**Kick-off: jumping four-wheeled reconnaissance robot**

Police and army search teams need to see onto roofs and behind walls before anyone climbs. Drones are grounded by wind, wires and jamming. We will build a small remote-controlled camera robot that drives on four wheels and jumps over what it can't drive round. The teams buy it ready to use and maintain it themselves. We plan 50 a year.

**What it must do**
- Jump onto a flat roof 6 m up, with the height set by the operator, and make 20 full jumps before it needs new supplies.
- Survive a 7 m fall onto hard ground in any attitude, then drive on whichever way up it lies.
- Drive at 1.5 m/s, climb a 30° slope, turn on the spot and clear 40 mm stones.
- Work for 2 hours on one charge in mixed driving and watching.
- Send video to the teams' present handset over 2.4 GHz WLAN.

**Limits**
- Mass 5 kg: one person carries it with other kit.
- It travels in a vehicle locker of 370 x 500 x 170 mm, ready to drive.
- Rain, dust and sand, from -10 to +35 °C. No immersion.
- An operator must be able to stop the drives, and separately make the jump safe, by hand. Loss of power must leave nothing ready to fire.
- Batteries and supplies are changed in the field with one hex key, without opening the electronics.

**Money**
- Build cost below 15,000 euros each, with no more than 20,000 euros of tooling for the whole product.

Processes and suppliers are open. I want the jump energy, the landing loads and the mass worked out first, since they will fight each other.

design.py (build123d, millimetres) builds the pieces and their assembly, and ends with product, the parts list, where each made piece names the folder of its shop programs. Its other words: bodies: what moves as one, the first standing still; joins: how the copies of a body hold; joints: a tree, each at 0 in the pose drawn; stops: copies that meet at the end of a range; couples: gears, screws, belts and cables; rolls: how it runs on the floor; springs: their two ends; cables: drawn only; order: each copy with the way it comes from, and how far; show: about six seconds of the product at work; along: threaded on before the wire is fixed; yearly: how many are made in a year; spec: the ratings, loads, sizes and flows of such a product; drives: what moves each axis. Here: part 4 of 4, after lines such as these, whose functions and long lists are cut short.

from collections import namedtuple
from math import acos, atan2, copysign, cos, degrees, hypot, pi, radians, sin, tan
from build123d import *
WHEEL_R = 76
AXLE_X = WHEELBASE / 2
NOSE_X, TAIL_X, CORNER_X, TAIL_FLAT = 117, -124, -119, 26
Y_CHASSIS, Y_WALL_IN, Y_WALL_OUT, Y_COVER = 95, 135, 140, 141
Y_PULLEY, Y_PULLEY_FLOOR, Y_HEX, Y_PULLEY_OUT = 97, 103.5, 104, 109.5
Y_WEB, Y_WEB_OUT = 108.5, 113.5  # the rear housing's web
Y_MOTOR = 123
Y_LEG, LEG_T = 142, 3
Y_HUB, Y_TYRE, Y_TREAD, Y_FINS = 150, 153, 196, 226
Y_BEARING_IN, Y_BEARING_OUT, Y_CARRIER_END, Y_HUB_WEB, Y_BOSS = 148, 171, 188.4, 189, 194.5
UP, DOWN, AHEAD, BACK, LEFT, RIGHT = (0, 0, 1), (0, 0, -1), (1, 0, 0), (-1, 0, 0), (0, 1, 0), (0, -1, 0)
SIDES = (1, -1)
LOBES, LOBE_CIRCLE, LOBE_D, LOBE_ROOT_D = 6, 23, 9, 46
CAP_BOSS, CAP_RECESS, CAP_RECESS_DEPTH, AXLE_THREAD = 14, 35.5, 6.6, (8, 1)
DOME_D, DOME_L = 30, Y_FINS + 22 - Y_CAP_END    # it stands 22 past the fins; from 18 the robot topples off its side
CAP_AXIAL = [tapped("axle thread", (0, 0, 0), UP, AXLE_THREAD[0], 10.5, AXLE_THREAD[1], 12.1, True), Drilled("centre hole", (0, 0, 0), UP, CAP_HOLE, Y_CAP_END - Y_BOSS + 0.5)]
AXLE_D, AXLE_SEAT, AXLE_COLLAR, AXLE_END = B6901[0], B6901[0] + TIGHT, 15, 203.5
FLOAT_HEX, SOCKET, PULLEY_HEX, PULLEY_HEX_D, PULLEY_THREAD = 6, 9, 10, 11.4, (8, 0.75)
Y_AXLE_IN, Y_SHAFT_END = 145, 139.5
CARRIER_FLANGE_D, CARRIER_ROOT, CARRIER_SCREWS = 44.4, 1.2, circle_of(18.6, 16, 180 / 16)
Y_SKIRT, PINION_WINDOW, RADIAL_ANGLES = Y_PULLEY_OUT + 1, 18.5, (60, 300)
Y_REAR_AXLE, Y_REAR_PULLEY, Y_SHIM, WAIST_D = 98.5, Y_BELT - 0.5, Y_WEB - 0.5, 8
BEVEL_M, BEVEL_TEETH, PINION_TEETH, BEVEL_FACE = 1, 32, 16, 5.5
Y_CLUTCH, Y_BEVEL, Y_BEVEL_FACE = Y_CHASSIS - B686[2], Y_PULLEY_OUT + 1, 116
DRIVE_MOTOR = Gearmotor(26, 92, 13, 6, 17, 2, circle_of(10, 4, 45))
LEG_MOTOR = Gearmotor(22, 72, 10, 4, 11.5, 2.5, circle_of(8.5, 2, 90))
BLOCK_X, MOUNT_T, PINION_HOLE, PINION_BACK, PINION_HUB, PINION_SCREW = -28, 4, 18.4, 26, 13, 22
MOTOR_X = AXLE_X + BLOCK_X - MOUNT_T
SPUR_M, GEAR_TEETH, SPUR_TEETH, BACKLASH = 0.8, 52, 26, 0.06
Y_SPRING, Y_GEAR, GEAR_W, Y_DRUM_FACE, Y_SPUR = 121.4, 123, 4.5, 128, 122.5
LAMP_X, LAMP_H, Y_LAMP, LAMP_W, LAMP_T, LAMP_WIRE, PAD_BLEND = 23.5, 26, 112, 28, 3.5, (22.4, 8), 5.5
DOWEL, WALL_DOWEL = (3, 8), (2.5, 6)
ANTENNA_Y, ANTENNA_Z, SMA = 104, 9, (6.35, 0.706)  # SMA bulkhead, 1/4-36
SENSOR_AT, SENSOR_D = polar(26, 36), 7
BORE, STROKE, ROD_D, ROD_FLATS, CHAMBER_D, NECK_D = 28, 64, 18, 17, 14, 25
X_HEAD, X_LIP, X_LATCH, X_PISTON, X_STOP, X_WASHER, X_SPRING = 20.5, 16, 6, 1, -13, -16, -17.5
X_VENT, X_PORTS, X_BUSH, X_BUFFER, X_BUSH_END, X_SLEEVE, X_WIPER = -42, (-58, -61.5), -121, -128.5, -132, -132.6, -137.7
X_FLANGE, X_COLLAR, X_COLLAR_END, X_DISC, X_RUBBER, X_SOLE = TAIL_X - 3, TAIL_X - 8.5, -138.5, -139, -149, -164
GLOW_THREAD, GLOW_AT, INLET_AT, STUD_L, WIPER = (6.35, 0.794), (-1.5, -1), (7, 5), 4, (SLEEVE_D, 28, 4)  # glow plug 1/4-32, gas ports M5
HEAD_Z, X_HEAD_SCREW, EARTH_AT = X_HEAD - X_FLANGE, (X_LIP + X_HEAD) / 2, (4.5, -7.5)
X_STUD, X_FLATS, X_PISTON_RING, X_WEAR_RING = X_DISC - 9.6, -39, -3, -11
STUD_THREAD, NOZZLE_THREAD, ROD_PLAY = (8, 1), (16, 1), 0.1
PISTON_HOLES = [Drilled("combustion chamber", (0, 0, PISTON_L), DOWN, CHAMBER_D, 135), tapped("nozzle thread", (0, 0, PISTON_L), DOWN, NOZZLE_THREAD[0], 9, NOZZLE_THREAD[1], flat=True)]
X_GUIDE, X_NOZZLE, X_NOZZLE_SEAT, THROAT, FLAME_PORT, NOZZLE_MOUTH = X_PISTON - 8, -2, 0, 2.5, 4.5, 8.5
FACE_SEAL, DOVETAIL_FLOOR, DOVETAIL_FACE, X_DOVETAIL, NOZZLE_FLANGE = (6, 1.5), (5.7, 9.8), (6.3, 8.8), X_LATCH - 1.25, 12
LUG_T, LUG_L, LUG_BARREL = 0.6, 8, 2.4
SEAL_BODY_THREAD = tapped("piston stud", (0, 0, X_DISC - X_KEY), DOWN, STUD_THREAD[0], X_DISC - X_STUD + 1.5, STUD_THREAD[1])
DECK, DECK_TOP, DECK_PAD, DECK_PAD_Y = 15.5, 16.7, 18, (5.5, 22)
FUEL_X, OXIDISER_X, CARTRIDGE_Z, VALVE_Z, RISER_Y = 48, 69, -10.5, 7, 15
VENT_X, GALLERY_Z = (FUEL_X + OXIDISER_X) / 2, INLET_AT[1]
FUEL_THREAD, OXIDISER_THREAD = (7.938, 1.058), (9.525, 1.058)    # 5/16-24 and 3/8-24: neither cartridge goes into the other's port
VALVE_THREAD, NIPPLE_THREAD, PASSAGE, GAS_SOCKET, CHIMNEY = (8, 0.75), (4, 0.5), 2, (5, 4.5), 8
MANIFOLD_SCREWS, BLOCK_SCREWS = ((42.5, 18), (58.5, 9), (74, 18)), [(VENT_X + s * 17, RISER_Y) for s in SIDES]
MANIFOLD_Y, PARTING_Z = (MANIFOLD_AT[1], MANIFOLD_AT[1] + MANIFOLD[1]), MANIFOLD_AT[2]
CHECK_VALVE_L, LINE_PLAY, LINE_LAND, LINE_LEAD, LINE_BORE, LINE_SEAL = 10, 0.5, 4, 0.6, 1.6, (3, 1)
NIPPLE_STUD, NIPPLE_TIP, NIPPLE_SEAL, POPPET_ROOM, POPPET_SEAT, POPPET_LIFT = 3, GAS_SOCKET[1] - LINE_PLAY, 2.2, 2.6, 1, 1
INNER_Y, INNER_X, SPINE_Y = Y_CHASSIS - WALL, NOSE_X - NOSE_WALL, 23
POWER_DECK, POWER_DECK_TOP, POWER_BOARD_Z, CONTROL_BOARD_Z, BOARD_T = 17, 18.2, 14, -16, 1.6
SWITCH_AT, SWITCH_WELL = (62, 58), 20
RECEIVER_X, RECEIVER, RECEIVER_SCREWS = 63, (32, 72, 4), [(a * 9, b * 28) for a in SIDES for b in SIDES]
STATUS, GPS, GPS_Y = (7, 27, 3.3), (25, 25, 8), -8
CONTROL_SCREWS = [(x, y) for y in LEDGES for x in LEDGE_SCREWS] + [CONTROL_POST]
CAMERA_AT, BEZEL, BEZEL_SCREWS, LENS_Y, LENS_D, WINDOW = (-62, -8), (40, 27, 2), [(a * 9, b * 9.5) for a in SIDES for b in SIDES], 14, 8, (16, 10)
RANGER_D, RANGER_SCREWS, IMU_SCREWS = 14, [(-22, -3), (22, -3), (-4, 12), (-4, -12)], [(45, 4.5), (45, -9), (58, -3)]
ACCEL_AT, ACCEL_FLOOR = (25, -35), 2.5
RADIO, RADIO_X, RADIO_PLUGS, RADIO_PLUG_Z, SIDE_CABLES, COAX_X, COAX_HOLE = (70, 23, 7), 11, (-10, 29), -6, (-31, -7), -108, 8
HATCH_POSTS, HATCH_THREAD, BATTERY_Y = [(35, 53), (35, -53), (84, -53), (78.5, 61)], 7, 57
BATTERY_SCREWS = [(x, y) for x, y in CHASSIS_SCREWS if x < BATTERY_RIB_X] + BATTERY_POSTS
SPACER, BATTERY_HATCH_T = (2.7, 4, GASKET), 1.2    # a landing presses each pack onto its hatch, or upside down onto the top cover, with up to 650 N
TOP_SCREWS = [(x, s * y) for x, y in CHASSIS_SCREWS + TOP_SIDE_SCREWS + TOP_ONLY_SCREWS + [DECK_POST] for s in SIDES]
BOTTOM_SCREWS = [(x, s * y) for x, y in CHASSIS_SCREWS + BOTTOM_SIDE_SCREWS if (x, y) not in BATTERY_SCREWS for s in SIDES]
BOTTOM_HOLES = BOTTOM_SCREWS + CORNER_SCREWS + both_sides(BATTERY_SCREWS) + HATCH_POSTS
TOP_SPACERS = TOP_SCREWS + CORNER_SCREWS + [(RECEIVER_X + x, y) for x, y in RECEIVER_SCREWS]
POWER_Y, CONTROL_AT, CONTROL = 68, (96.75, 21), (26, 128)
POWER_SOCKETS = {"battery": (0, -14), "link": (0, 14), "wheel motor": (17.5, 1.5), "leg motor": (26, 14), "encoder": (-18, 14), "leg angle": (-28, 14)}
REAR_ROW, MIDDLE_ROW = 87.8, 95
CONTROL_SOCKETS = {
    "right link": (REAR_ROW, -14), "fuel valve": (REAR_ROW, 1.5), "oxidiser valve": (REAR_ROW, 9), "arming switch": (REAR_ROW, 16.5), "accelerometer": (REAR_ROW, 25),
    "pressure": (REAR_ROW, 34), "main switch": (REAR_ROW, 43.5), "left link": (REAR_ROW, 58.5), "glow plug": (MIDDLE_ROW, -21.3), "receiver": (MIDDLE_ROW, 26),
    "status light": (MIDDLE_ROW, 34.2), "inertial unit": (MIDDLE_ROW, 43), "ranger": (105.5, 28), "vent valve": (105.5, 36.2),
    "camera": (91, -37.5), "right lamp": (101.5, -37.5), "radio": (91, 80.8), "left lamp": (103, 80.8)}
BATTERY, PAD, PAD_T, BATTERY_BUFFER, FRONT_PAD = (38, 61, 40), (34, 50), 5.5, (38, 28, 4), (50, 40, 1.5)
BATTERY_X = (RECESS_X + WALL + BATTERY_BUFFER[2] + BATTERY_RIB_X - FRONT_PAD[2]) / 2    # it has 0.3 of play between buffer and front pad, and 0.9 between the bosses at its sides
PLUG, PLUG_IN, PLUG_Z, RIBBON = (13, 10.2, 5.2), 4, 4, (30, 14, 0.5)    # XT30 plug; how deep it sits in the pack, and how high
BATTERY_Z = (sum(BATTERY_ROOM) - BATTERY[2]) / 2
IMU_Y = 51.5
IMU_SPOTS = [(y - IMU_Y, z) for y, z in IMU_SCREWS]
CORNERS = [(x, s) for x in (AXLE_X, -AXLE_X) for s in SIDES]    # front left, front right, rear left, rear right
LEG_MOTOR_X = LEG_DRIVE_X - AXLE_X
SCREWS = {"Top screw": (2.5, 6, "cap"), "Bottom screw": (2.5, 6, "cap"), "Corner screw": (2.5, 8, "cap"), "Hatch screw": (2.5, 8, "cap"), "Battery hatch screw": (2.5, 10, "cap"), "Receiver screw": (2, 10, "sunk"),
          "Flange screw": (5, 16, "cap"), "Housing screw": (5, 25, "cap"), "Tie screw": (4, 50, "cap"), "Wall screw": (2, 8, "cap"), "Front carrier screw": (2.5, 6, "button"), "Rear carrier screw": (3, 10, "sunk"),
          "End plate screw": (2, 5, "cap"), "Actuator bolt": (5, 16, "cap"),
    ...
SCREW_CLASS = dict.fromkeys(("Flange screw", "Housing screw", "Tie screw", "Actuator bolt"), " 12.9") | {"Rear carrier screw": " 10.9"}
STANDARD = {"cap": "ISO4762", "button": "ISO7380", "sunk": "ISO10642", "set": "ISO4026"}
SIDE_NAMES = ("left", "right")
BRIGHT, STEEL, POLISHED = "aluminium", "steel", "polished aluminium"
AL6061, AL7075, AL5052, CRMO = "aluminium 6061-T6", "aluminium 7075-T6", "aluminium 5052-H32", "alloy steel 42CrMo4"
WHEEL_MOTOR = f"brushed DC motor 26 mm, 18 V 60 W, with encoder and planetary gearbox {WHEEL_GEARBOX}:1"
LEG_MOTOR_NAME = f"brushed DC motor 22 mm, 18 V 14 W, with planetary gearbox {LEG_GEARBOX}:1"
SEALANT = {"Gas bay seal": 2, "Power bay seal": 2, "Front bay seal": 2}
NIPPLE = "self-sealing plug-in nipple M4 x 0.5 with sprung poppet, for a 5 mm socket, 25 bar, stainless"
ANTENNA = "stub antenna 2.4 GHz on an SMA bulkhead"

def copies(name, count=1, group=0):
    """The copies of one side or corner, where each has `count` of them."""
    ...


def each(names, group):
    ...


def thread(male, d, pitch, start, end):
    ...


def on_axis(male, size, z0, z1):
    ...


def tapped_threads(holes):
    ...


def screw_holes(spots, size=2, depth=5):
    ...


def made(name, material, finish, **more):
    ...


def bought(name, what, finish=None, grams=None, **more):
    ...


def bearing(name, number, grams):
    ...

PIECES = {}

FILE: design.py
for entry in (
        made("Chassis", AL7075, BRIGHT), made("Top cover", AL7075, POLISHED), made("Bottom cover", AL6061, POLISHED), made("Hatch", AL6061, POLISHED),
        made("Cover gasket", "foam", "black rubber"), made("Bottom gasket", "foam", "black rubber"), made("Receiver cover", "acetal (POM)", "white plastic"),
        made("Front housing", AL7075, BRIGHT), made("Rear housing", AL7075, BRIGHT), made("Side wall", AL7075, BRIGHT),
        made("Front carrier", AL7075, BRIGHT), made("Rear carrier", AL7075, BRIGHT),
        made("Front axle", CRMO, "nickel", threads=[on_axis(True, AXLE_THREAD, Y_BOSS + 1 - Y_AXLE_IN, AXLE_END - Y_AXLE_IN)]),
        made("Rear axle", CRMO, "nickel", threads=[on_axis(True, AXLE_THREAD, Y_BOSS + 1 - Y_REAR_AXLE, AXLE_END - Y_REAR_AXLE), on_axis(True, PULLEY_THREAD, 0, Y_HEX - 1.2 - Y_REAR_AXLE)]),
        made("Wheel", "TPU", "#e6e9ee plastic"),
        made("Hub", AL6061, "black anodised aluminium"), made("Lobed collar", AL6061, "black anodised aluminium"), made("Hub cap", AL6061, BRIGHT, threads=tapped_threads(CAP_AXIAL)),
        made("Motor mount", AL6061, BRIGHT), made("Motor clamp", AL6061, BRIGHT), made("Clutch shaft", CRMO, "nickel", threads=[on_axis(True, PULLEY_THREAD, Y_CHASSIS - Y_CLUTCH, Y_HEX - 1.2 - Y_CLUTCH)]),
        made("Floating shaft", CRMO, "nickel"),
        made("Friction disc", "phenolic laminate", "brown plastic"), made("Friction ring", "phenolic laminate", "brown plastic"), made("Pulley", AL7075, BRIGHT), made("Pulley flange", AL7075, BRIGHT),
        made("Coupler", CRMO, "nickel"), made("Leg pinion", CRMO, STEEL), made("Leg gear", CRMO, STEEL), made("Clutch drum", AL7075, BRIGHT), made("Leg", AL7075, "black anodised aluminium"),
        made("Cylinder", AL7075, BRIGHT), made("Vent gland", AL7075, BRIGHT), made("Rod bush", "phosphor bronze", "bronze"),
        made("Head flux guide", "free-cutting steel 11SMnPb30", "nickel"), made("Isolator", AL6061, BRIGHT),
        made("Piston", CRMO, "nickel", threads=tapped_threads(PISTON_HOLES) + [on_axis(True, STUD_THREAD, 0, X_DISC - 1.6 - X_STUD)]),
        made("Piston flux guide", "free-cutting steel 11SMnPb30", "nickel", threads=[on_axis(True, NOZZLE_THREAD, 0, X_PISTON - 1.6 - X_GUIDE)]), made("Nozzle", CRMO, "nickel"),
        made("Stop ring", "TPU", "#c98a2b plastic"), made("Return spring", "spring steel", STEEL), made("Seal body", AL7075, BRIGHT, threads=tapped_threads([SEAL_BODY_THREAD])),
        made("Foot", "rubber NR", "black rubber"), made("Manifold", AL6061, BRIGHT), made("Cartridge block", AL6061, BRIGHT), made("Gas line", "stainless steel 303", "stainless steel"),
        made("Power board", "FR4", "green plastic"), made("Control board", "FR4", "green plastic"), made("Battery pad", "foam", "dark grey plastic"),
        made("Camera plate", AL5052, BRIGHT), made("Camera window", "acrylic", "#14161a plastic"), made("Stop cup", AL7075, BRIGHT), made("Flanged bush", "acetal (POM)", "white plastic"),
        made("Battery hatch", AL7075, POLISHED), made("Hatch gasket", "foam", "black rubber"), made("Battery buffer", "rubber EPDM", "black rubber"), made("Cradle", "rubber EPDM", "black rubber"),
        made("Battery front pad", "rubber EPDM", "black rubber"), made("Pull ribbon", "fabric", "#c0281e plastic"), made("Hub bush", "phenolic laminate", "black plastic"), made("Thrust washer", "acetal (POM)", "white plastic"),
        made("Buffer", "TPU", "#c98a2b plastic"),  # this and the stop ring are of 70 Shore D
        made("Seat washer", "spring steel", STEEL), made("Rear pulley", AL7075, BRIGHT), made("End plate", AL6061, BRIGHT), made("Drum seal", "felt", "dark grey plastic"),
        *[bought(name, f"{STANDARD[head]} M{size}x{length}{SCREW_CLASS.get(name, '')}", "stainless steel" if name in ("Receiver screw", "Earth screw") else "black paint") for name, (size, length, head) in SCREWS.items()],
        *[bought(f"{where} spacer", "aluminium spacer {} x {} x {}".format(*SPACER), BRIGHT, material=AL6061) for where in ("Top", "Bottom", "Hatch")],
        bearing("Axle bearing", 6901, 10), bearing("Large clutch bearing", 6803, 8), bearing("Small clutch bearing", 686, 2.7), bearing("Coupler bearing", 684, 1),
        bought("Needle bearing", "drawn-cup needle bearing HK1512, 15 x 21 x 12", STEEL, 11), bought("Needle race", "hardened inner ring IR 12 x 15 x 12", STEEL, material="bearing steel 100Cr6"),
        bought("Dowel", "ISO2338 {}x{}".format(*DOWEL)), bought("Wall dowel", "ISO2338 {}x{}".format(*WALL_DOWEL)), bought("Pulley nut", "ISO4035 M8x0.75"), bought("E-clip", "DIN6799 5"),
        bought("Shim", "shim washer 12 x 15 x 0.5", STEEL, material="steel"),
        bought("Lip seal", "shaft lip seal 15 x 24 x 5, NBR", "black rubber", 1.2, material="rubber NBR"),
        *[bought(name, "spiral retaining ring for a 12 mm shaft", STEEL, material="spring steel", flexible=True) for name in ("Axle ring", "Race ring")],
        bought("Drum ring", "spiral retaining ring for a 34 mm shaft", STEEL, material="spring steel", flexible=True),
        bought("Carrier ring", "spiral retaining ring for a 28 mm shaft", STEEL, material="spring steel", flexible=True),
        bought("Clutch spring", "disc spring 18 x 8.2 x 0.7, free height 1.25, 475 N as fitted", STEEL, material="spring steel", flexible=True),
        bought("Leg clutch spring", "disc spring to order, 39.3 x 34.3 x 0.7, free height 1.7, 830 N as fitted", STEEL, material="spring steel", flexible=True),
        bought("Wave spring", "single-turn wave spring for a 26 mm bore, free height 2.4, 60 N as fitted", STEEL, 0.3, material="spring steel", flexible=True),
        bought("Belt", "toothed belt HTD 470-5M-9, corded polyurethane", "black rubber", 14, material="rubber"),
        bought("Bevel gear", f"bevel gear, module 1, {BEVEL_TEETH} teeth, hardened steel, bored and faced to order", STEEL, material="steel"),
        bought("Bevel pinion", f"bevel pinion, module 1, {PINION_TEETH} teeth, hardened steel, bored and tapped to order", STEEL, material="steel", threads=[thread(False, 3, 0.5, (PINION_HUB / 2, 0, -PINION_SCREW), (DRIVE_MOTOR.shaft / 2, 0, -PINION_SCREW))]),
        bought("Wheel gearmotor", WHEEL_MOTOR, "black paint", 240, threads=screw_holes(DRIVE_MOTOR.screws, DRIVE_MOTOR.screw, 6)), bought("Wheel gearmotor shaft", WHEEL_MOTOR, STEEL, 5),
        bought("Leg gearmotor", LEG_MOTOR_NAME, "black paint", 120, threads=screw_holes(LEG_MOTOR.screws, LEG_MOTOR.screw, 6)), bought("Leg gearmotor shaft", LEG_MOTOR_NAME, STEEL, 2),
        bought("Magnetic ring", "absolute encoder's magnetic ring 40 x 43 x 2", "dark grey plastic", 2),
        bought("Angle sensor", "absolute magnetic angle sensor, 3.3 V, M4 stud", "black plastic", 2, threads=[on_axis(True, (4, 0.7), -4.5, 0)]),
        bought("Ring magnet", "samarium-cobalt ring magnet, ground to 23 x 12 x 2.9", "nickel", 7.3),
        bought("Glow plug", "glow plug 1/4-32, 2 V 4 W", "nickel", 3, material="steel", threads=[on_axis(True, GLOW_THREAD, -5.6, 0)]),
        bought("Earth lug", "crimp ring terminal M2.5, tinned", "nickel", material="copper"),
        # open both ways to filling and venting; the blast shuts it
        bought("Check valve", "excess-flow check valve with flame arrester, M5 to a 5 mm socket, 350 bar, stainless", "stainless steel", 3, material="stainless steel", threads=[on_axis(True, (5, 0.8), -STUD_L, 0)]),
        bought("Nipple", NIPPLE, "stainless steel", material="stainless steel", threads=[on_axis(True, NIPPLE_THREAD, -NIPPLE_STUD, 0)]), bought("Nipple poppet", NIPPLE, "stainless steel", material="stainless steel"),
        bought("Dirt seal", "wiper lip seal 22 x 28 x 4, FKM", "black rubber", 1, material="rubber FKM"), bought("Head seal", "ORING 25x1.5", material="rubber FKM"),
        bought("Face seal", "ORING {}x{}".format(*FACE_SEAL), material="rubber FKM"), *[bought(name, "ORING {}x{}".format(*LINE_SEAL), material="rubber FKM") for name in ("Line seal", "Nipple seal")],
        bought("Back-up ring", "split back-up ring 25.6 x 28 x 1, PTFE", "white plastic", material="PTFE", flexible=True),
        bought("Piston ring", "split piston ring 28 x 1.5, nitrided steel", STEEL, material="spring steel", flexible=True),  # its gap lets the air out as the piston goes home
        bought("Wear ring", "split wear ring 28 x 25 x 5.6, fabric laminate with PTFE, 100 MPa", "brown plastic", material="phenolic laminate", flexible=True),
        bought("Solenoid valve", "sealed screw-in solenoid valve, normally closed, with check valve, 18 V 2 W, 20 bar", "stainless steel", 14, threads=[on_axis(True, VALVE_THREAD, -4, 0)]),
        bought("Vent valve", "sealed screw-in solenoid valve, normally open, 18 V 2 W, 20 bar", "stainless steel", 14, threads=[on_axis(True, VALVE_THREAD, -4, 0)]),
        bought("Regulator", "screw-in pressure regulator with needle orifice, 200 to 15 bar, with burst disc and relief at 18 bar", "brass", 11, threads=[on_axis(True, VALVE_THREAD, -4, 0)]),
        bought("Fuel regulator", "screw-in propane regulator with needle orifice, 25 to 2 bar, with relief at 4 bar", "brass", 11, threads=[on_axis(True, VALVE_THREAD, -4, 0)]),
        bought("Pressure sensor", "pressure sensor 25 bar, 3.3 V, M5", "stainless steel", 6, threads=[on_axis(True, (5, 0.8), -STUD_L, 0)]),
        bought("Piercing seat", "piercing seat with seal for 3/8-24 cartridges", "stainless steel", 0.5), bought("Fuel piercing seat", "piercing seat with seal for 5/16-24 cartridges", "stainless steel", 0.4),
        bought("Fuel cartridge", "disposable propane cartridge with vapour wick, 18 x 66, 5/16-24", "#b8342a paint", 24, threads=[on_axis(True, FUEL_THREAD, 0, 9)]),
        bought("Oxidiser cartridge", "nitrous oxide cartridge 16 g, 22 x 88, 3/8-24", "#2a5fb8 paint", 58, threads=[on_axis(True, OXIDISER_THREAD, 0, 9)]),
        bought("Battery", "hard-cased lithium polymer pack 18.5 V 1.35 Ah 25 Wh, with protection, thermistor and sunk XT30 socket", "#27354f plastic", 155),
        bought("Battery plug", "XT30 cable plug", "#e0b51e plastic", 1),
        bought("Thermal pad", "thermal gap pad 14 x 12 x 0.6", "#9db7d0 plastic", material="silicone"),
        bought("Main switch", "sealed latching push switch with guard, 24 V 2 A", "stainless steel", 7, threads=[on_axis(True, (12, 0.75), -8, 0)]),
        bought("Arming switch", "sealed latching push switch with guard, 24 V 2 A", "stainless steel", 7, threads=[on_axis(True, (12, 0.75), -8, 0)]),
        bought("Switch nut", "panel nut M12 x 0.75", "nickel", 1, threads=[on_axis(False, (12, 0.75), 0, 2)]),
        bought("Camera", "camera module 1280 x 960, M12 lens, with two white LEDs, 6 W", "black plastic", 16, threads=screw_holes(BEZEL_SCREWS)),
        bought("Lamp lens", "LED lens 8 mm", "clear", material="acrylic"),
        bought("Laser ranger", "laser range finder module, 5 V 0.5 W", "black plastic", 12, threads=screw_holes(RANGER_SCREWS)),
        bought("Inertial unit", "inertial measurement unit, 3.3 V 0.2 W", "#b8342a plastic", 7, threads=screw_holes(IMU_SPOTS)),
        bought("Accelerometer", "sealed shock accelerometer 500 g, 3.3 V", "black plastic", 1.5),
        bought("Satellite receiver", "potted satellite receiver with patch antenna 25 x 25, 3.3 V 0.1 W", "#c9b79a plastic", 12),
        bought("Status light", "sealed LED status bar, 3.3 V 0.1 W", "#d9dde0 plastic", 1),
        bought("Infrared lamp", "sealed infrared lamp with push-in terminals, 18 V 3 W", "black plastic", 5),  # its lead is threaded bare, from the inside
        bought("Radio", "sealed WLAN radio and video encoder module, 5 V 3 W", "#55595e paint", 20),
        bought("Antenna connector", ANTENNA, "gold", 3, threads=[on_axis(True, SMA, -4, 0)]), bought("Antenna", ANTENNA, "black plastic", 2),
        bought("Grommet", "slit cable insert for a 13.5 mm hole, EPDM", "black rubber", material="rubber EPDM"),
        bought("Coax seal", "slit cable insert for an 8 mm hole, EPDM", "black rubber", material="rubber EPDM"),
        bought("Motor grommet", "push-in sleeve grommet 22 x 24, EPDM", "black rubber", material="rubber EPDM"),
        *[bought(name, "neutral-cure silicone sealant", "grey rubber", material="silicone") for name in SEALANT],  # camera plate, ranger and radio are bedded on it too
        bought("Wire sleeve", "silicone sleeve bush 2.4 x 1.4 x 23", "black rubber", material="silicone"),
        bought("Side dome", f"domed buffer of cellular polyurethane, 0.35 g/cm3, {DOME_D} in diameter, cut to {DOME_L}", "black rubber", 9, material="foam"),
        bought("Blanking plug", "blanking plug 1/4-36", BRIGHT, 0.5, threads=[on_axis(True, SMA, -4, 0)])):
    PIECES |= entry

BODIES, JOINS, JOINTS, COUPLES, DRIVES = {"frame": ["Chassis-1"]}, [], [], [], []
for i, (s, side) in enumerate(zip(SIDES, SIDE_NAMES)):
    n = lambda name, k=i: f"{name}-{k + 1}"
    wheel_set = lambda k: each(("Wheel", "Hub", "Lobed collar", "Hub cap", "Side dome", "Pulley nut", "Axle bearing inner", "Needle race", "Race ring", "Thrust washer", "Hub bush"), k) + copies("Wheel screw", LOBES, k)
    # Bevel gear and leg gear turn with their shafts only until their clutches slip, at 4.1 and 6.8 N m; each is listed in its shaft's body
    BODIES |= {
        f"{side} front wheel": wheel_set(i) + each(("Front axle", "Pulley", "Pulley flange", "Axle ring", "Floating shaft", "Clutch shaft", "Bevel gear", "Friction disc", "Clutch spring", "Small clutch bearing inner", "Large clutch bearing inner"), i) + [n("Clutch spring", i + 2)],
        f"{side} rear wheel": wheel_set(i + 2) + each(("Rear axle", "Rear pulley", "Shim"), i),
        f"{side} wheel pinion": each(("Wheel gearmotor shaft", "Bevel pinion", "Pinion set screw"), i),
        f"{side} leg": each(("Leg", "Clutch drum", "Drum seal", "Leg gear", "Friction ring", "Leg clutch spring", "Drum ring", "Flanged bush", "Magnetic ring"), i) + each(("Friction ring", "Flanged bush"), i + 2) + copies("Leg screw", 6, i),
        f"{side} leg pinion": each(("Leg gearmotor shaft", "Coupler", "Coupler set screw", "Leg pinion", "E-clip", "Coupler bearing inner"), i)}
    hinge = lambda name, x, y, axis=LEFT, **more: {"name": f"{side} {name}", "type": "hinge", "on": "frame", "moves": f"{side} {name}", "at": [x, s * y, WHEEL_R], "axis": list(axis), **more}
    # Past 37 degrees the legs themselves raise the nose
    JOINTS += [hinge("front wheel", AXLE_X, (Y_TYRE + Y_TREAD) / 2), hinge("rear wheel", -AXLE_X, (Y_TYRE + Y_TREAD) / 2), hinge("wheel pinion", MOTOR_X, Y_MOTOR, AHEAD),
               hinge("leg", -AXLE_X, Y_LEG, range=[-180, 180], lifted=True), hinge("leg pinion", LEG_MOTOR_X, Y_SPUR)]
    COUPLES += [{"follows": f"{side} rear wheel", "drive": f"{side} front wheel", "between": [n("Rear pulley"), n("Pulley")], "belt": n("Belt")},
                {"follows": f"{side} wheel pinion", "drive": f"{side} front wheel", "ratio": -s * BEVEL_TEETH / PINION_TEETH, "between": [n("Bevel pinion"), n("Bevel gear")]},
                {"follows": f"{side} leg pinion", "drive": f"{side} leg", "ratio": -GEAR_TEETH / SPUR_TEETH, "between": [n("Leg pinion"), n("Leg gear")]}]
    # A wheel motor loses 3 W on average and 12 W at its rating; mount and clamp lead that into the aluminium frame.
    DRIVES += [{"joint": f"{side} front wheel", "by": [n("Wheel gearmotor"), n("Wheel gearmotor shaft")], "rated": 1.8, "peak": 3.9, "speed": 1260},
               {"joint": f"{side} leg", "by": [n("Leg gearmotor"), n("Leg gearmotor shaft")], "rated": 3.1, "peak": 5, "speed": 200}]
    for k, carrier, axle in ((i, n("Front carrier"), n("Front axle")), (i + 2, n("Rear carrier"), n("Rear axle"))):
        JOINS += [[n(name, k), carrier, "press"] for name in ("Axle bearing outer", "Needle bearing", "Lip seal")] + [[n(name, k), axle, "press"] for name in ("Axle bearing inner", "Needle race")]
        JOINS += [[n("Race ring", k), axle, "snap"], [n("Hub bush", k), n("Hub", k), "press"], [n("Side dome", k), n("Hub cap", k), "glue"], [n("Flanged bush", k), n("Clutch drum"), "press"],
                  [n("Dowel", 2 * i + k // 2), "Chassis-1", "press"], [n("Wall dowel", 2 * i + k // 2), n("Rear housing"), "press"]]
    JOINS += [[n("Battery pad", 2 * i), n("Battery"), "glue"], [n("Battery pad", 2 * i + 1), n("Battery hatch"), "glue"]]
    JOINS += [[n(a), n(b), how] for a, b, how in (
        ("Large clutch bearing inner", "Clutch shaft", "press"), ("Pull ribbon", "Battery", "glue"), ("Battery plug", "Battery", "press"),
        ("Coupler bearing outer", "Side wall", "press"), ("Magnetic ring", "Clutch drum", "glue"), ("Drum seal", "Clutch drum", "glue"), ("Pulley flange", "Pulley", "press"), ("Hatch gasket", "Battery hatch", "glue"),
        ("Axle ring", "Front axle", "snap"), ("Drum ring", "Clutch drum", "snap"), ("Carrier ring", "Rear carrier", "snap"))]
    JOINS += [[n("Small clutch bearing outer"), "Chassis-1", "press"], [n("Lamp lens"), "Camera plate-1", "glue"], [n("Thermal pad"), "Chassis-1", "glue"],
              *[[n(name), "Chassis-1", "press"] for name in ("Grommet", "Motor grommet", "Wire sleeve")],
              *[[n(name), "Chassis-1", "glue"] for name in ("Gas bay seal", "Power bay seal", "Front bay seal", "Battery buffer", "Battery front pad")]]
BODIES["piston"] = each(("Piston", "Piston flux guide", "Nozzle", "Face seal", "Piston ring", "Wear ring", "Stop ring", "Seat washer", "Seal body", "Foot"), 0)
JOINTS += [{"name": "piston", "type": "slide", "on": "frame", "moves": "piston", "at": [X_BUSH, 0, WHEEL_R], "axis": list(BACK), "range": [0, STROKE]}]
DRIVES += [{"joint": "piston", "by": ["Cylinder-1", "Piston-1"], "rated": 7200, "peak": 16600, "speed": 13000}]  # the mean of one stroke, and 27 MPa at its start
JOINS += [[f"{a}-1", f"{b}-1", how] for a, b, how in (
    ("Isolator", "Head flux guide", "press"), ("Ring magnet", "Isolator", "glue"), ("Nozzle", "Piston flux guide", "press"), ("Rod bush", "Vent gland", "press"), ("Ring magnet", "Head flux guide", "magnet"),
    ("Wear ring", "Piston", "snap"), ("Piston ring", "Piston", "snap"), ("Foot", "Seal body", "overmould"), ("Camera window", "Camera plate", "glue"),
    ("Satellite receiver", "Chassis", "glue"), ("Status light", "Chassis", "glue"), ("Coax seal", "Chassis", "press"), ("Cradle", "Hatch", "glue"),
    ("Cover gasket", "Top cover", "glue"), ("Bottom gasket", "Bottom cover", "glue"))]


def put(names, way=None, travel=30, **more):
    return {"put": [names] if isinstance(names, str) else names, **({"from": list(way), "travel": travel} if way else {}), **more}


def group(name, steps, way, travel):
    return [{"group": name, "steps": steps}, put("@" + name, way, travel)]


def side_module(i):
    """One side's two corners, drives and belt, built on the bench and slid onto the chassis."""
    s, side = SIDES[i], SIDE_NAMES[i]
    out, inward = (0, s, 0), (0, -s, 0)
    n = lambda name, k=i: f"{name}-{k + 1}"
    rings = lambda name, k=i: [n(name + " outer", k), n(name + " inner", k)]
    # The race is pressed onto the bare axle and slides into the needles; the 6901's inner ring is backed up from the open end as the axle goes through it.
    axle = lambda carrier, shaft, k: [put(n(carrier)), put(rings("Axle bearing", k), inward), put(n("Needle bearing", k), out),
                                      *group(f"axle {k + 1}", [put(n(shaft)), put(n("Needle race", k), inward, 90), put(n("Race ring", k), inward, 90)], out, 100), put(n("Lip seal", k), out)]
    wall_screws = copies("Wall screw", 4, i)
    front = [
        put(n("Front housing")),
        *group(f"{side} front axle", axle("Front carrier", "Front axle", i) + [put(n("Axle ring"), inward), put(n("Wave spring"), inward, 40)], out, 45),
        *[put(name, (cos(radians(a)), 0, -s * sin(radians(a))), 15) for name, a in zip(copies("Front carrier screw", len(RADIAL_ANGLES), i), RADIAL_ANGLES)],
        put(n("Floating shaft"), inward, 70),
        *group(f"{side} clutch shaft", [put(n("Clutch shaft")), put(rings("Large clutch bearing"), out)], inward, 50),
        *group(f"{side} wheel motor", [put([n("Wheel gearmotor"), n("Wheel gearmotor shaft")]), put(n("Motor mount"), AHEAD), put(copies("Gearbox screw", 4, i), AHEAD),
                                       put(n("Bevel pinion"), AHEAD), put(n("Pinion set screw"), (0, 0, -s), 15)], BACK, 30),
        put(copies("Mount screw", 2, i), BACK, 15), put(n("Infrared lamp"), AHEAD), put(copies("Lamp screw", 4, i), AHEAD), put(n("Motor clamp"), inward)]
    rear = [
        put(n("Rear housing")), *group(f"{side} rear axle", axle("Rear carrier", "Rear axle", i + 2), out, 50), put(copies("Rear carrier screw", len(CARRIER_SCREWS), i), out, 15),
        put(n("Shim"), inward), put(n("Rear pulley"), inward), put(n("Pulley nut", i + 2), inward),
        put([n("Leg gearmotor"), n("Leg gearmotor shaft")], inward, 40), put(copies("Leg gearbox screw", 2, i), out), put(n("Coupler"), out), put(n("Coupler set screw"), AHEAD),
        put(n("Leg pinion"), out), put(n("E-clip"), AHEAD, 7.5), put(n("Angle sensor"), out),
        *group(f"{side} leg clutch", [put(n("Clutch drum")), put(n("Drum seal"), out), put(n("Flanged bush"), inward), put(n("Flanged bush", i + 2), out), put(n("Magnetic ring"), inward), put(n("Friction ring", i + 2), inward)]
               + [put(n(name), inward) for name in ("Leg gear", "Friction ring", "Leg clutch spring", "Drum ring")], out, 90),
        put(n("Carrier ring"), out, 65), put(copies("Wall dowel", 2, i), out), put(["Antenna connector-1", "Antenna-1"] if s > 0 else "Blanking plug-1", BACK)]
    # The flange is pressed onto the loose pulley, whose back lies on the anvil. The pulley then goes onto its hexagon with the belt, which slides over the rear pulley.
    clutch = [put(n("Bevel gear"), inward), put(n("Friction disc"), inward),
              *group(f"{side} front pulley", [put(n("Pulley")), put(n("Belt"), inward), put(n("Pulley flange"), inward)], inward, 70),
              put(n("Clutch spring"), inward), put(n("Clutch spring", i + 2), inward), put(n("Pulley nut"), inward)]
    module = [put(n("Side wall")), put(rings("Coupler bearing"), inward), *group(f"{side} front corner", front, inward, 80), put(wall_screws[:2] + copies("Clamp screw", 2, i), out),
              *group(f"{side} rear corner", rear, inward, 80), put(wall_screws[2:], out), *clutch]
    return [put(copies("Dowel", 2, i) + each(("Grommet", "Motor grommet", "Wire sleeve"), i), out), put(rings("Small clutch bearing"), out), *group(f"{side} side", module, out, 70),
            put(copies("Flange screw", 2, i) + copies("Housing screw", 2, i) + copies("Tie screw", 4, i), out, 60),
            put(n("End plate"), out, 60), put(copies("End plate screw", 2, i), BACK), put(n("Leg"), out, 70), put(copies("Leg screw", 6, i), out)]


def wheel_steps(k):
    out, inward = (0, CORNERS[k][1], 0), (0, -CORNERS[k][1], 0)
    washer, hub, bush, wheel, collar, cap, dome = each(("Thrust washer", "Hub", "Hub bush", "Wheel", "Lobed collar", "Hub cap", "Side dome"), k)
    return [put(washer, out), *group(f"wheel {k + 1}", [put(hub), put(bush, inward), put(wheel, out, 55), put(collar, out, 35), put(copies("Wheel screw", LOBES, k), inward, 55)], out, 65), *group(f"hub cap {k + 1}", [put(cap), put(dome, out)], out, 35)]


def battery_steps(i):
    """The pack is plugged in outside, on the slack of its lead."""
    pack, plug, ribbon, gasket, hatch = each(("Battery", "Battery plug", "Pull ribbon", "Hatch gasket", "Battery hatch"), i)
    upper, lower = copies("Battery pad", 2, i)
    return [*group(f"{SIDE_NAMES[i]} battery", [put(pack), put(upper, UP), put(ribbon, DOWN), put(plug, AHEAD)], DOWN, 55),
            *group(f"{SIDE_NAMES[i]} battery hatch", [put(hatch), put(gasket, UP), put(copies("Hatch spacer", len(BATTERY_SCREWS), i), UP), put(lower, UP)], DOWN, 30)]


INTO_NOSE = {"path": [[-2, 0, 0], [0, 0, 50]]}
ORDER = [
    put("Chassis-1"),
    put("Camera-1", **INTO_NOSE), put("Laser ranger-1", **INTO_NOSE), put("Inertial unit-1", **INTO_NOSE), put(copies("Sensor screw", 7), AHEAD),
    *group("camera plate", [put("Camera plate-1"), put(["Camera window-1"] + copies("Lamp lens", 2), AHEAD)], AHEAD, 20), put(copies("Camera screw", 4), AHEAD),
    put("Main switch-1", UP), put("Arming switch-1", UP), put(copies("Switch nut", 2), DOWN, 45),
    put("Accelerometer-1", UP), put(copies("Accelerometer screw", 2), UP),
    put("Control board-1", DOWN), put(copies("Control board screw", len(CONTROL_SCREWS)), DOWN),
    put(copies("Thermal pad", 2), DOWN, 45), put(copies("Power board", 2), DOWN, 45), put(copies("Power board screw", 6), DOWN, 45),
    *group("gas block", [put("Manifold-1"), put("Pressure sensor-1", RIGHT), put(copies("Solenoid valve", 2), RIGHT), put("Vent valve-1", LEFT),
                         *group("gas line", [put("Gas line-1"), put("Line seal-1", BACK), put("Line seal-2", AHEAD)], BACK, 20)], DOWN, 45),
    put(copies("Manifold screw", len(MANIFOLD_SCREWS)), UP), put(["Satellite receiver-1", "Status light-1"], UP),
    *group("actuator", [
        put("Cylinder-1"), *group("head", [put("Head flux guide-1"), *group("latch", [put("Isolator-1"), put("Ring magnet-1", AHEAD)], BACK, 30), put("Head seal-1", AHEAD), put("Back-up ring-1", AHEAD)], BACK, 150),
        put("Head screw-1", UP), put("Head screw-2", DOWN), put("Check valve-1", AHEAD), put("Glow plug-1", AHEAD), put("Earth lug-1", AHEAD), put("Earth screw-1", AHEAD),
        *group("piston", [put("Piston-1"), put("Piston ring-1", AHEAD), put("Wear ring-1", BACK, 145),
                          *group("piston face", [put("Piston flux guide-1"), put("Nozzle-1", BACK), put("Face seal-1", AHEAD)], AHEAD, 30), put("Stop ring-1", BACK, 140), put("Seat washer-1", BACK, 140),
                          put("Return spring-1", BACK, 140), put("Stop cup-1", BACK, 120), put("Buffer-1", BACK, 80),
                          *group("gland", [put("Vent gland-1"), put("Rod bush-1", AHEAD), put("Dirt seal-1", BACK)], BACK, 40)], BACK, 140)], BACK, 165),
    put(copies("Actuator bolt", 4), BACK), *group("foot", [put("Seal body-1"), put("Foot-1", BACK)], BACK, 30), put("Radio-1", LEFT), put(copies("Radio screw", 2), LEFT),
    put("Coax seal-1", LEFT), *side_module(0), *side_module(1),
    put([copy for name, count in SEALANT.items() for copy in copies(name, count)], in_place="poured"),
    put(copies("Battery buffer", 2), path=[[6, 0, 0], [0, 0, 45]]), put(copies("Battery front pad", 2), path=[[-15, 0, 0], [0, 0, 45]]),
    *group("bottom cover", [put("Bottom cover-1"), put("Bottom gasket-1", UP), put(copies("Bottom spacer", len(BOTTOM_HOLES)), UP)], DOWN, 30),
    put(copies("Bottom screw", len(BOTTOM_SCREWS)) + copies("Corner screw", 2, 1), DOWN),
    *group("top cover", [put("Top cover-1"), put("Cover gasket-1", DOWN), put(copies("Top spacer", len(TOP_SPACERS)), DOWN)], UP, 30),
    put(copies("Top screw", len(TOP_SCREWS)) + copies("Corner screw", 2), UP), put("Receiver cover-1", UP), put(copies("Receiver screw", 4), UP),
    *[step for i in (0, 1) for step in battery_steps(i)], put(copies("Battery hatch screw", 2 * len(BATTERY_SCREWS)), DOWN),
    *group("cartridge block", [put("Cartridge block-1"), *[put(each(("Nipple", "Nipple poppet"), k), UP) for k in (0, 1)], put(copies("Nipple seal", 2), UP),
                               put(["Fuel regulator-1", "Regulator-1"], LEFT), put(["Fuel piercing seat-1", "Piercing seat-1"], RIGHT), put(["Fuel cartridge-1", "Oxidiser cartridge-1"], RIGHT)], DOWN, 45), put(copies("Cartridge block screw", 2), DOWN),
    *group("hatch", [put("Hatch-1"), put("Cradle-1", UP)], DOWN, 30), put(copies("Hatch screw", len(HATCH_POSTS)), DOWN),
    *[step for k in range(4) for step in wheel_steps(k)]]

# ---------------------------------------------------------------- cables
BEND, TRAY_Z = 3.6, 19.4       # bend radius in diameters; height of the looms on the deck over the gas bay
RED, DARK, GREY = "red rubber", "black rubber", "grey rubber"


def cable(d, finish, *way):
    """A cable on the frame, in straight runs between corners, which are rounded."""
    way = [Vector(x, y, WHEEL_R + z) for x, y, z in way]
    runs = [(b - a).normalized() for a, b in zip(way, way[1:])]
    through = [(way[0], runs[0])]
    for corner, before, after in zip(way[1:], runs, runs[1:]):
        half = radians(before.get_angle(after)) / 2
        setback, sag = BEND * d * tan(half), BEND * d * (1 / cos(half) - 1)
        through += [(corner - before * setback, before), (corner + (after - before).normalized() * sag, (before + after).normalized()), (corner + after * setback, after)]
    return {"d": d, "finish": finish, "through": [["frame", [round(v, 2) for v in p], [round(v, 3) for v in along]] for p, along in through + [(way[-1], runs[-1])]]}


def to_power(side, socket, level, pin=(0, 0)):
    """The last corner of a cable and its end, in a socket of the power board."""
    u, v = (a + b for a, b in zip(POWER_SOCKETS[socket], pin))
    return [(-side * u, side * (POWER_Y + v), z) for z in (level, POWER_BOARD_Z - BOARD_T)]


def to_control(socket, level, pin=0):
    x, y = CONTROL_SOCKETS[socket]
    return [(x, y + pin, z) for z in (level, CONTROL_BOARD_Z)]

def side_cables(s):
    run = lambda *points: [(x, s * y, z) for x, y, z in points]
    x, z = SIDE_CABLES
    from_motor = lambda dx, dz, inside: run((x + dx, Y_MOTOR - ((DRIVE_MOTOR.d / 2 - 1) ** 2 - (z + dz) ** 2) ** 0.5, z + dz), (x + dx, inside, z + dz))
    past_link = lambda y, level: [(6, y, level)] * (s > 0)
    plug, tail, lamp_z = BATTERY_X + BATTERY[0] / 2 - PLUG_IN + PLUG[0], Y_WEB - LEG_MOTOR.length, -s * LAMP_WIRE[1]
    sensor_x, sensor_z = SENSOR_AT[0] - AXLE_X + SENSOR_D / 2, -s * SENSOR_AT[1]
    return [
        *[cable(2, finish, *run((plug, BATTERY_Y + pin, BATTERY_Z + PLUG_Z), (-56, BATTERY_Y + pin, level), (-56, 33, level), (-39, 33, level), (-39, 58, level), (-24, 58, level)), *to_power(s, "battery", level, (pin, 0)))
          for finish, pin, level in ((RED, -2.5, -16.5 - 2 * s), (DARK, 2.5, -16.5 + 2 * s))],
        cable(1.5, RED, *from_motor(1, 0, 76), *to_power(s, "wheel motor", -7, (0, 2))),
        cable(1.5, DARK, *from_motor(-1, 0, 73), *to_power(s, "wheel motor", -7, (0, -2))),
        cable(1.5, GREY, *from_motor(1.5, 2.2, 87), *past_link(87, -3), *to_power(s, "encoder", -2)),
        cable(1, GREY, *run((sensor_x, 119.8, sensor_z), (-49.5, 119.8, sensor_z), (-49.5, 119.8, 0), (-36, 119.8, 0), (-36, 106, -2), (-33, 99, -4.5), (-33, 89, -4.5), (-32.5, 79 - 4 * s, -1)), *past_link(77, 1), *to_power(s, "leg angle", 1)),
        *[cable(1, finish, *run((LEG_MOTOR_X, tail, k - 6), (LEG_MOTOR_X, 32, k - 6), (-44, 32, k - 11), (-42, 62, k - 11), (-30, 64, k - 11)), *to_power(s, "leg motor", k - 11, (-k, 0)))
          for finish, k in ((RED, 1), (DARK, -1))],
        cable(3, GREY, *to_power(s, "link", -15)[::-1], *run((38, 83, -15), (53, 69, -13), (51, 55, 13), (59 + 2 * s, 38.5 - 3.5 * s, 13), (REAR_ROW, 38.5 - 3.5 * s, 8)), *to_control(SIDE_NAMES[s < 0] + " link", 8)),
        cable(1.2, DARK, *run((115.2, Y_LAMP, lamp_z), (115.2, 110.6, lamp_z), (AXLE_X + LAMP_WIRE[0], 105.6, lamp_z), (AXLE_X + LAMP_WIRE[0], 77, lamp_z), (109, 69, 7)), *to_control(SIDE_NAMES[s < 0] + " lamp", 7))]


CABLES = side_cables(1) + side_cables(-1) + [
    cable(1.2, DARK, (*SWITCH_AT, DECK_TOP - 14), (*SWITCH_AT, -3), (72, 50, -3), (73, 42.5, 14), (84, 42.5, 14), (93, 40, 12), *to_control("main switch", -4)),
    cable(1.2, DARK, (SWITCH_AT[0], 5 - SWITCH_AT[1], 5), (SWITCH_AT[0], -47, 4.5), (99, -47, 6), (99, 16.5, 6), *to_control("arming switch", 6)),
    cable(1.2, DARK, (FUEL_X, -27, VALVE_Z), (FUEL_X, -35, VALVE_Z), (76, -35, 12), (84, -33.5, 12.5), *to_control("fuel valve", 12.5)),
    cable(1.2, DARK, (OXIDISER_X, -27, VALVE_Z), (OXIDISER_X, -32, VALVE_Z), (83.8, -32, 5), (83.8, -8, 5), *to_control("oxidiser valve", 5)),
    cable(1.2, DARK, (VENT_X, MANIFOLD_Y[1] + 28, 1), (VENT_X, 53.5, 1), (70, 53.5, 1), (78.5, 46, 5), (98, 46, 5), *to_control("vent valve", 5)),
    cable(1.3, RED, (X_HEAD + 11, *GLOW_AT), (36.5, *GLOW_AT), (36.5, -14.5, -1), (30, -14.5, TRAY_Z), (45, -14.5, TRAY_Z), (45, -36, TRAY_Z), (MIDDLE_ROW, -36, TRAY_Z), *to_control("glow plug", 15, -1.25)),
    cable(1.3, DARK, (X_HEAD + LUG_BARREL / 2, EARTH_AT[0] - LUG_L, EARTH_AT[1]), (X_HEAD + LUG_BARREL / 2, -11, EARTH_AT[1]), (26, -11, TRAY_Z), (47.5, -11, TRAY_Z), (47.5, -33.5, TRAY_Z),
          (MIDDLE_ROW - 2, -33.5, TRAY_Z), *to_control("glow plug", 17.5, 1.25)),
    cable(1, GREY, (ACCEL_AT[0] - 2, ACCEL_AT[1], ACCEL_FLOOR + 6), (ACCEL_AT[0] - 2, ACCEL_AT[1], TRAY_Z), (40, -39, TRAY_Z), (100, -39, TRAY_Z), (100, 25, 16), *to_control("accelerometer", 16)),
    cable(1, GREY, (VENT_X, MANIFOLD_Y[0] - 17, GALLERY_Z), (VENT_X, -38, 4.5), (91.5, -38, 4.5), (91.5, 24, 4.5), *to_control("pressure", 3)),
    cable(1, GREY, (RECEIVER_X + 3, GPS_Y + GPS[1] / 2, TRAY_Z), (RECEIVER_X + 3, 33, TRAY_Z), (90, 33, TRAY_Z), *to_control("receiver", 12)),
    cable(1, GREY, (STATUS[0] / 2, 11, 20.8), (20, 13, TRAY_Z), (48, 13, TRAY_Z), (48, 37, TRAY_Z), (85, 37, TRAY_Z), *to_control("status light", TRAY_Z)),
    cable(1.5, GREY, (RADIO_PLUGS[1], Y_CHASSIS, RADIO_PLUG_Z), (RADIO_PLUGS[1], 87, RADIO_PLUG_Z), (42, 78, -7.5), (60, 72, -7), (71.5, 62, 10), (72, 46.5, 12), (95, 46.5, 12), *to_control("radio", 4)),
    cable(1.2, DARK, (CORNER_X + 4, ANTENNA_Y, ANTENNA_Z), (COAX_X - 2.5, ANTENNA_Y, ANTENNA_Z), (COAX_X - 2.5, 96, ANTENNA_Z), (-103, 89, ANTENNA_Z - 1), (-92, 88.3, -17), (-68, 88.3, -17), (-55, 70, -17), (-32, 68, -17), (RADIO_PLUGS[0], 78, RADIO_PLUG_Z), (RADIO_PLUGS[0], Y_CHASSIS, RADIO_PLUG_Z)),
    cable(1.5, GREY, (INNER_X - 12, CAMERA_AT[0], -2), (91, CAMERA_AT[0], -2), *to_control("camera", -2)),
    cable(1, GREY, (INNER_X - 14, 8, 0), (97.5, 8, 0), (97.5, 20, 0), *to_control("ranger", 0)),
    cable(1, GREY, (INNER_X - 10, IMU_Y, 0), (MIDDLE_ROW, IMU_Y, 0), *to_control("inertial unit", 0))]

TOUCH, LAUNCH = 37, 96         # leg angles: the tips reach the floor; the foot does, with the nose raised (negative: upside down)
legs = lambda angle: {f"{side} leg": angle for side in SIDE_NAMES}

product = {
    "name": "Jumping reconnaissance robot",
    "yearly": 50,
    "pieces": PIECES,
    "bodies": BODIES,
    "joins": JOINS,
    "joints": JOINTS,
    "stops": [{"joint": "piston", "at": 0, "between": ["Piston flux guide-1", "Head flux guide-1"]}, {"joint": "piston", "at": STROKE, "between": ["Seat washer-1", "Stop cup-1"]}],
    "couples": COUPLES,
    "drives": DRIVES,
    "springs": [{"copy": "Return spring-1", "from": ["frame", [X_BUSH, 0, WHEEL_R]], "to": ["piston", [X_SPRING, 0, WHEEL_R]]}],
    "rolls": {"along": list(AHEAD), "wheels": [[f"{SIDE_NAMES[k % 2]} {'front' if k < 2 else 'rear'} wheel", f"Wheel-{k + 1}"] for k in range(4)]},
    # Rails. Each 18.5 V pack feeds its own power board through an XT30 plug, a 15 A fuse and a FET that the main switch turns on.
    # Both links bring that rail to the control board through a 2 A fuse and a diode (1.5 A), which makes 5 V (1 A), 3.3 V (0.2 A) and, behind the arming switch, 2 V (2 A).
    #   wheel motor, 8 A at peak: FET bridge on its side's power board, two 20 AWG leads; the bridge also brakes it
    #   leg motor, 2 A at peak: DRV8231A on the power board, two 26 AWG leads; its current goes through the link to the controller, and pull-downs hold it off in reset
    #   wheel encoder and leg angle sensor, 3.3 V: a cable each to the power board, and on through the link to the controller
    #   fuel, oxidiser and vent valves, 18.5 V 0.11 A each, and glow plug, 2 V 2 A: switched on the control board; the arming switch cuts all four, which opens the vent
    #   each valve's plug is keyed to fit no other socket on the board
    #   glow plug: one 22 AWG lead to its post, and one back from the earth lug on the head
    #   the controller lights a charge only while pitch, leg angles and leg currents show that the foot stands on the ground, and a full one only from 75 degrees up
    #   main switch: the stop; it cuts both packs off all drives
    #   infrared lamps, 18.5 V 0.33 A: one FET on the control board; camera, 5 V, and its white lamps, 18.5 V 0.33 A: one cable
    #   radio and ranger, 5 V; inertial unit, receiver, accelerometer, pressure sensor and status light, 3.3 V: a cable each to the control board
    #   antenna: coaxial cable to the radio
    "cables": CABLES,
    "order": ORDER,
    "show": [{"move": {"roll": 400}, "seconds": 1.8}, {"move": legs(TOUCH), "seconds": 0.6}, {"move": {"piston": STROKE}, "seconds": 0.3}, {"move": {"piston": 0}, "seconds": 0.5},
             {"move": legs(-LAUNCH), "seconds": 1}, {"move": legs(0), "seconds": 0.7}, {"move": {"roll": 0}, "seconds": 1.5}],
    # The cartridge only stores the fuel, and is as warm as the air; the charge burns inside the piston, for a hundredth of a second.
    "spec": {"size": [332, 496, 152], "grams": 5700, "volts": 18.5, "run_hours": 2, "hot": {"Fuel cartridge-1": 40},
             "loads": [{"in": "Cylinder-1", "bar": 270}, *[{"joint": d["joint"], "newton_metres": d["peak"]} for d in DRIVES if d["joint"] != "piston"]]},
}
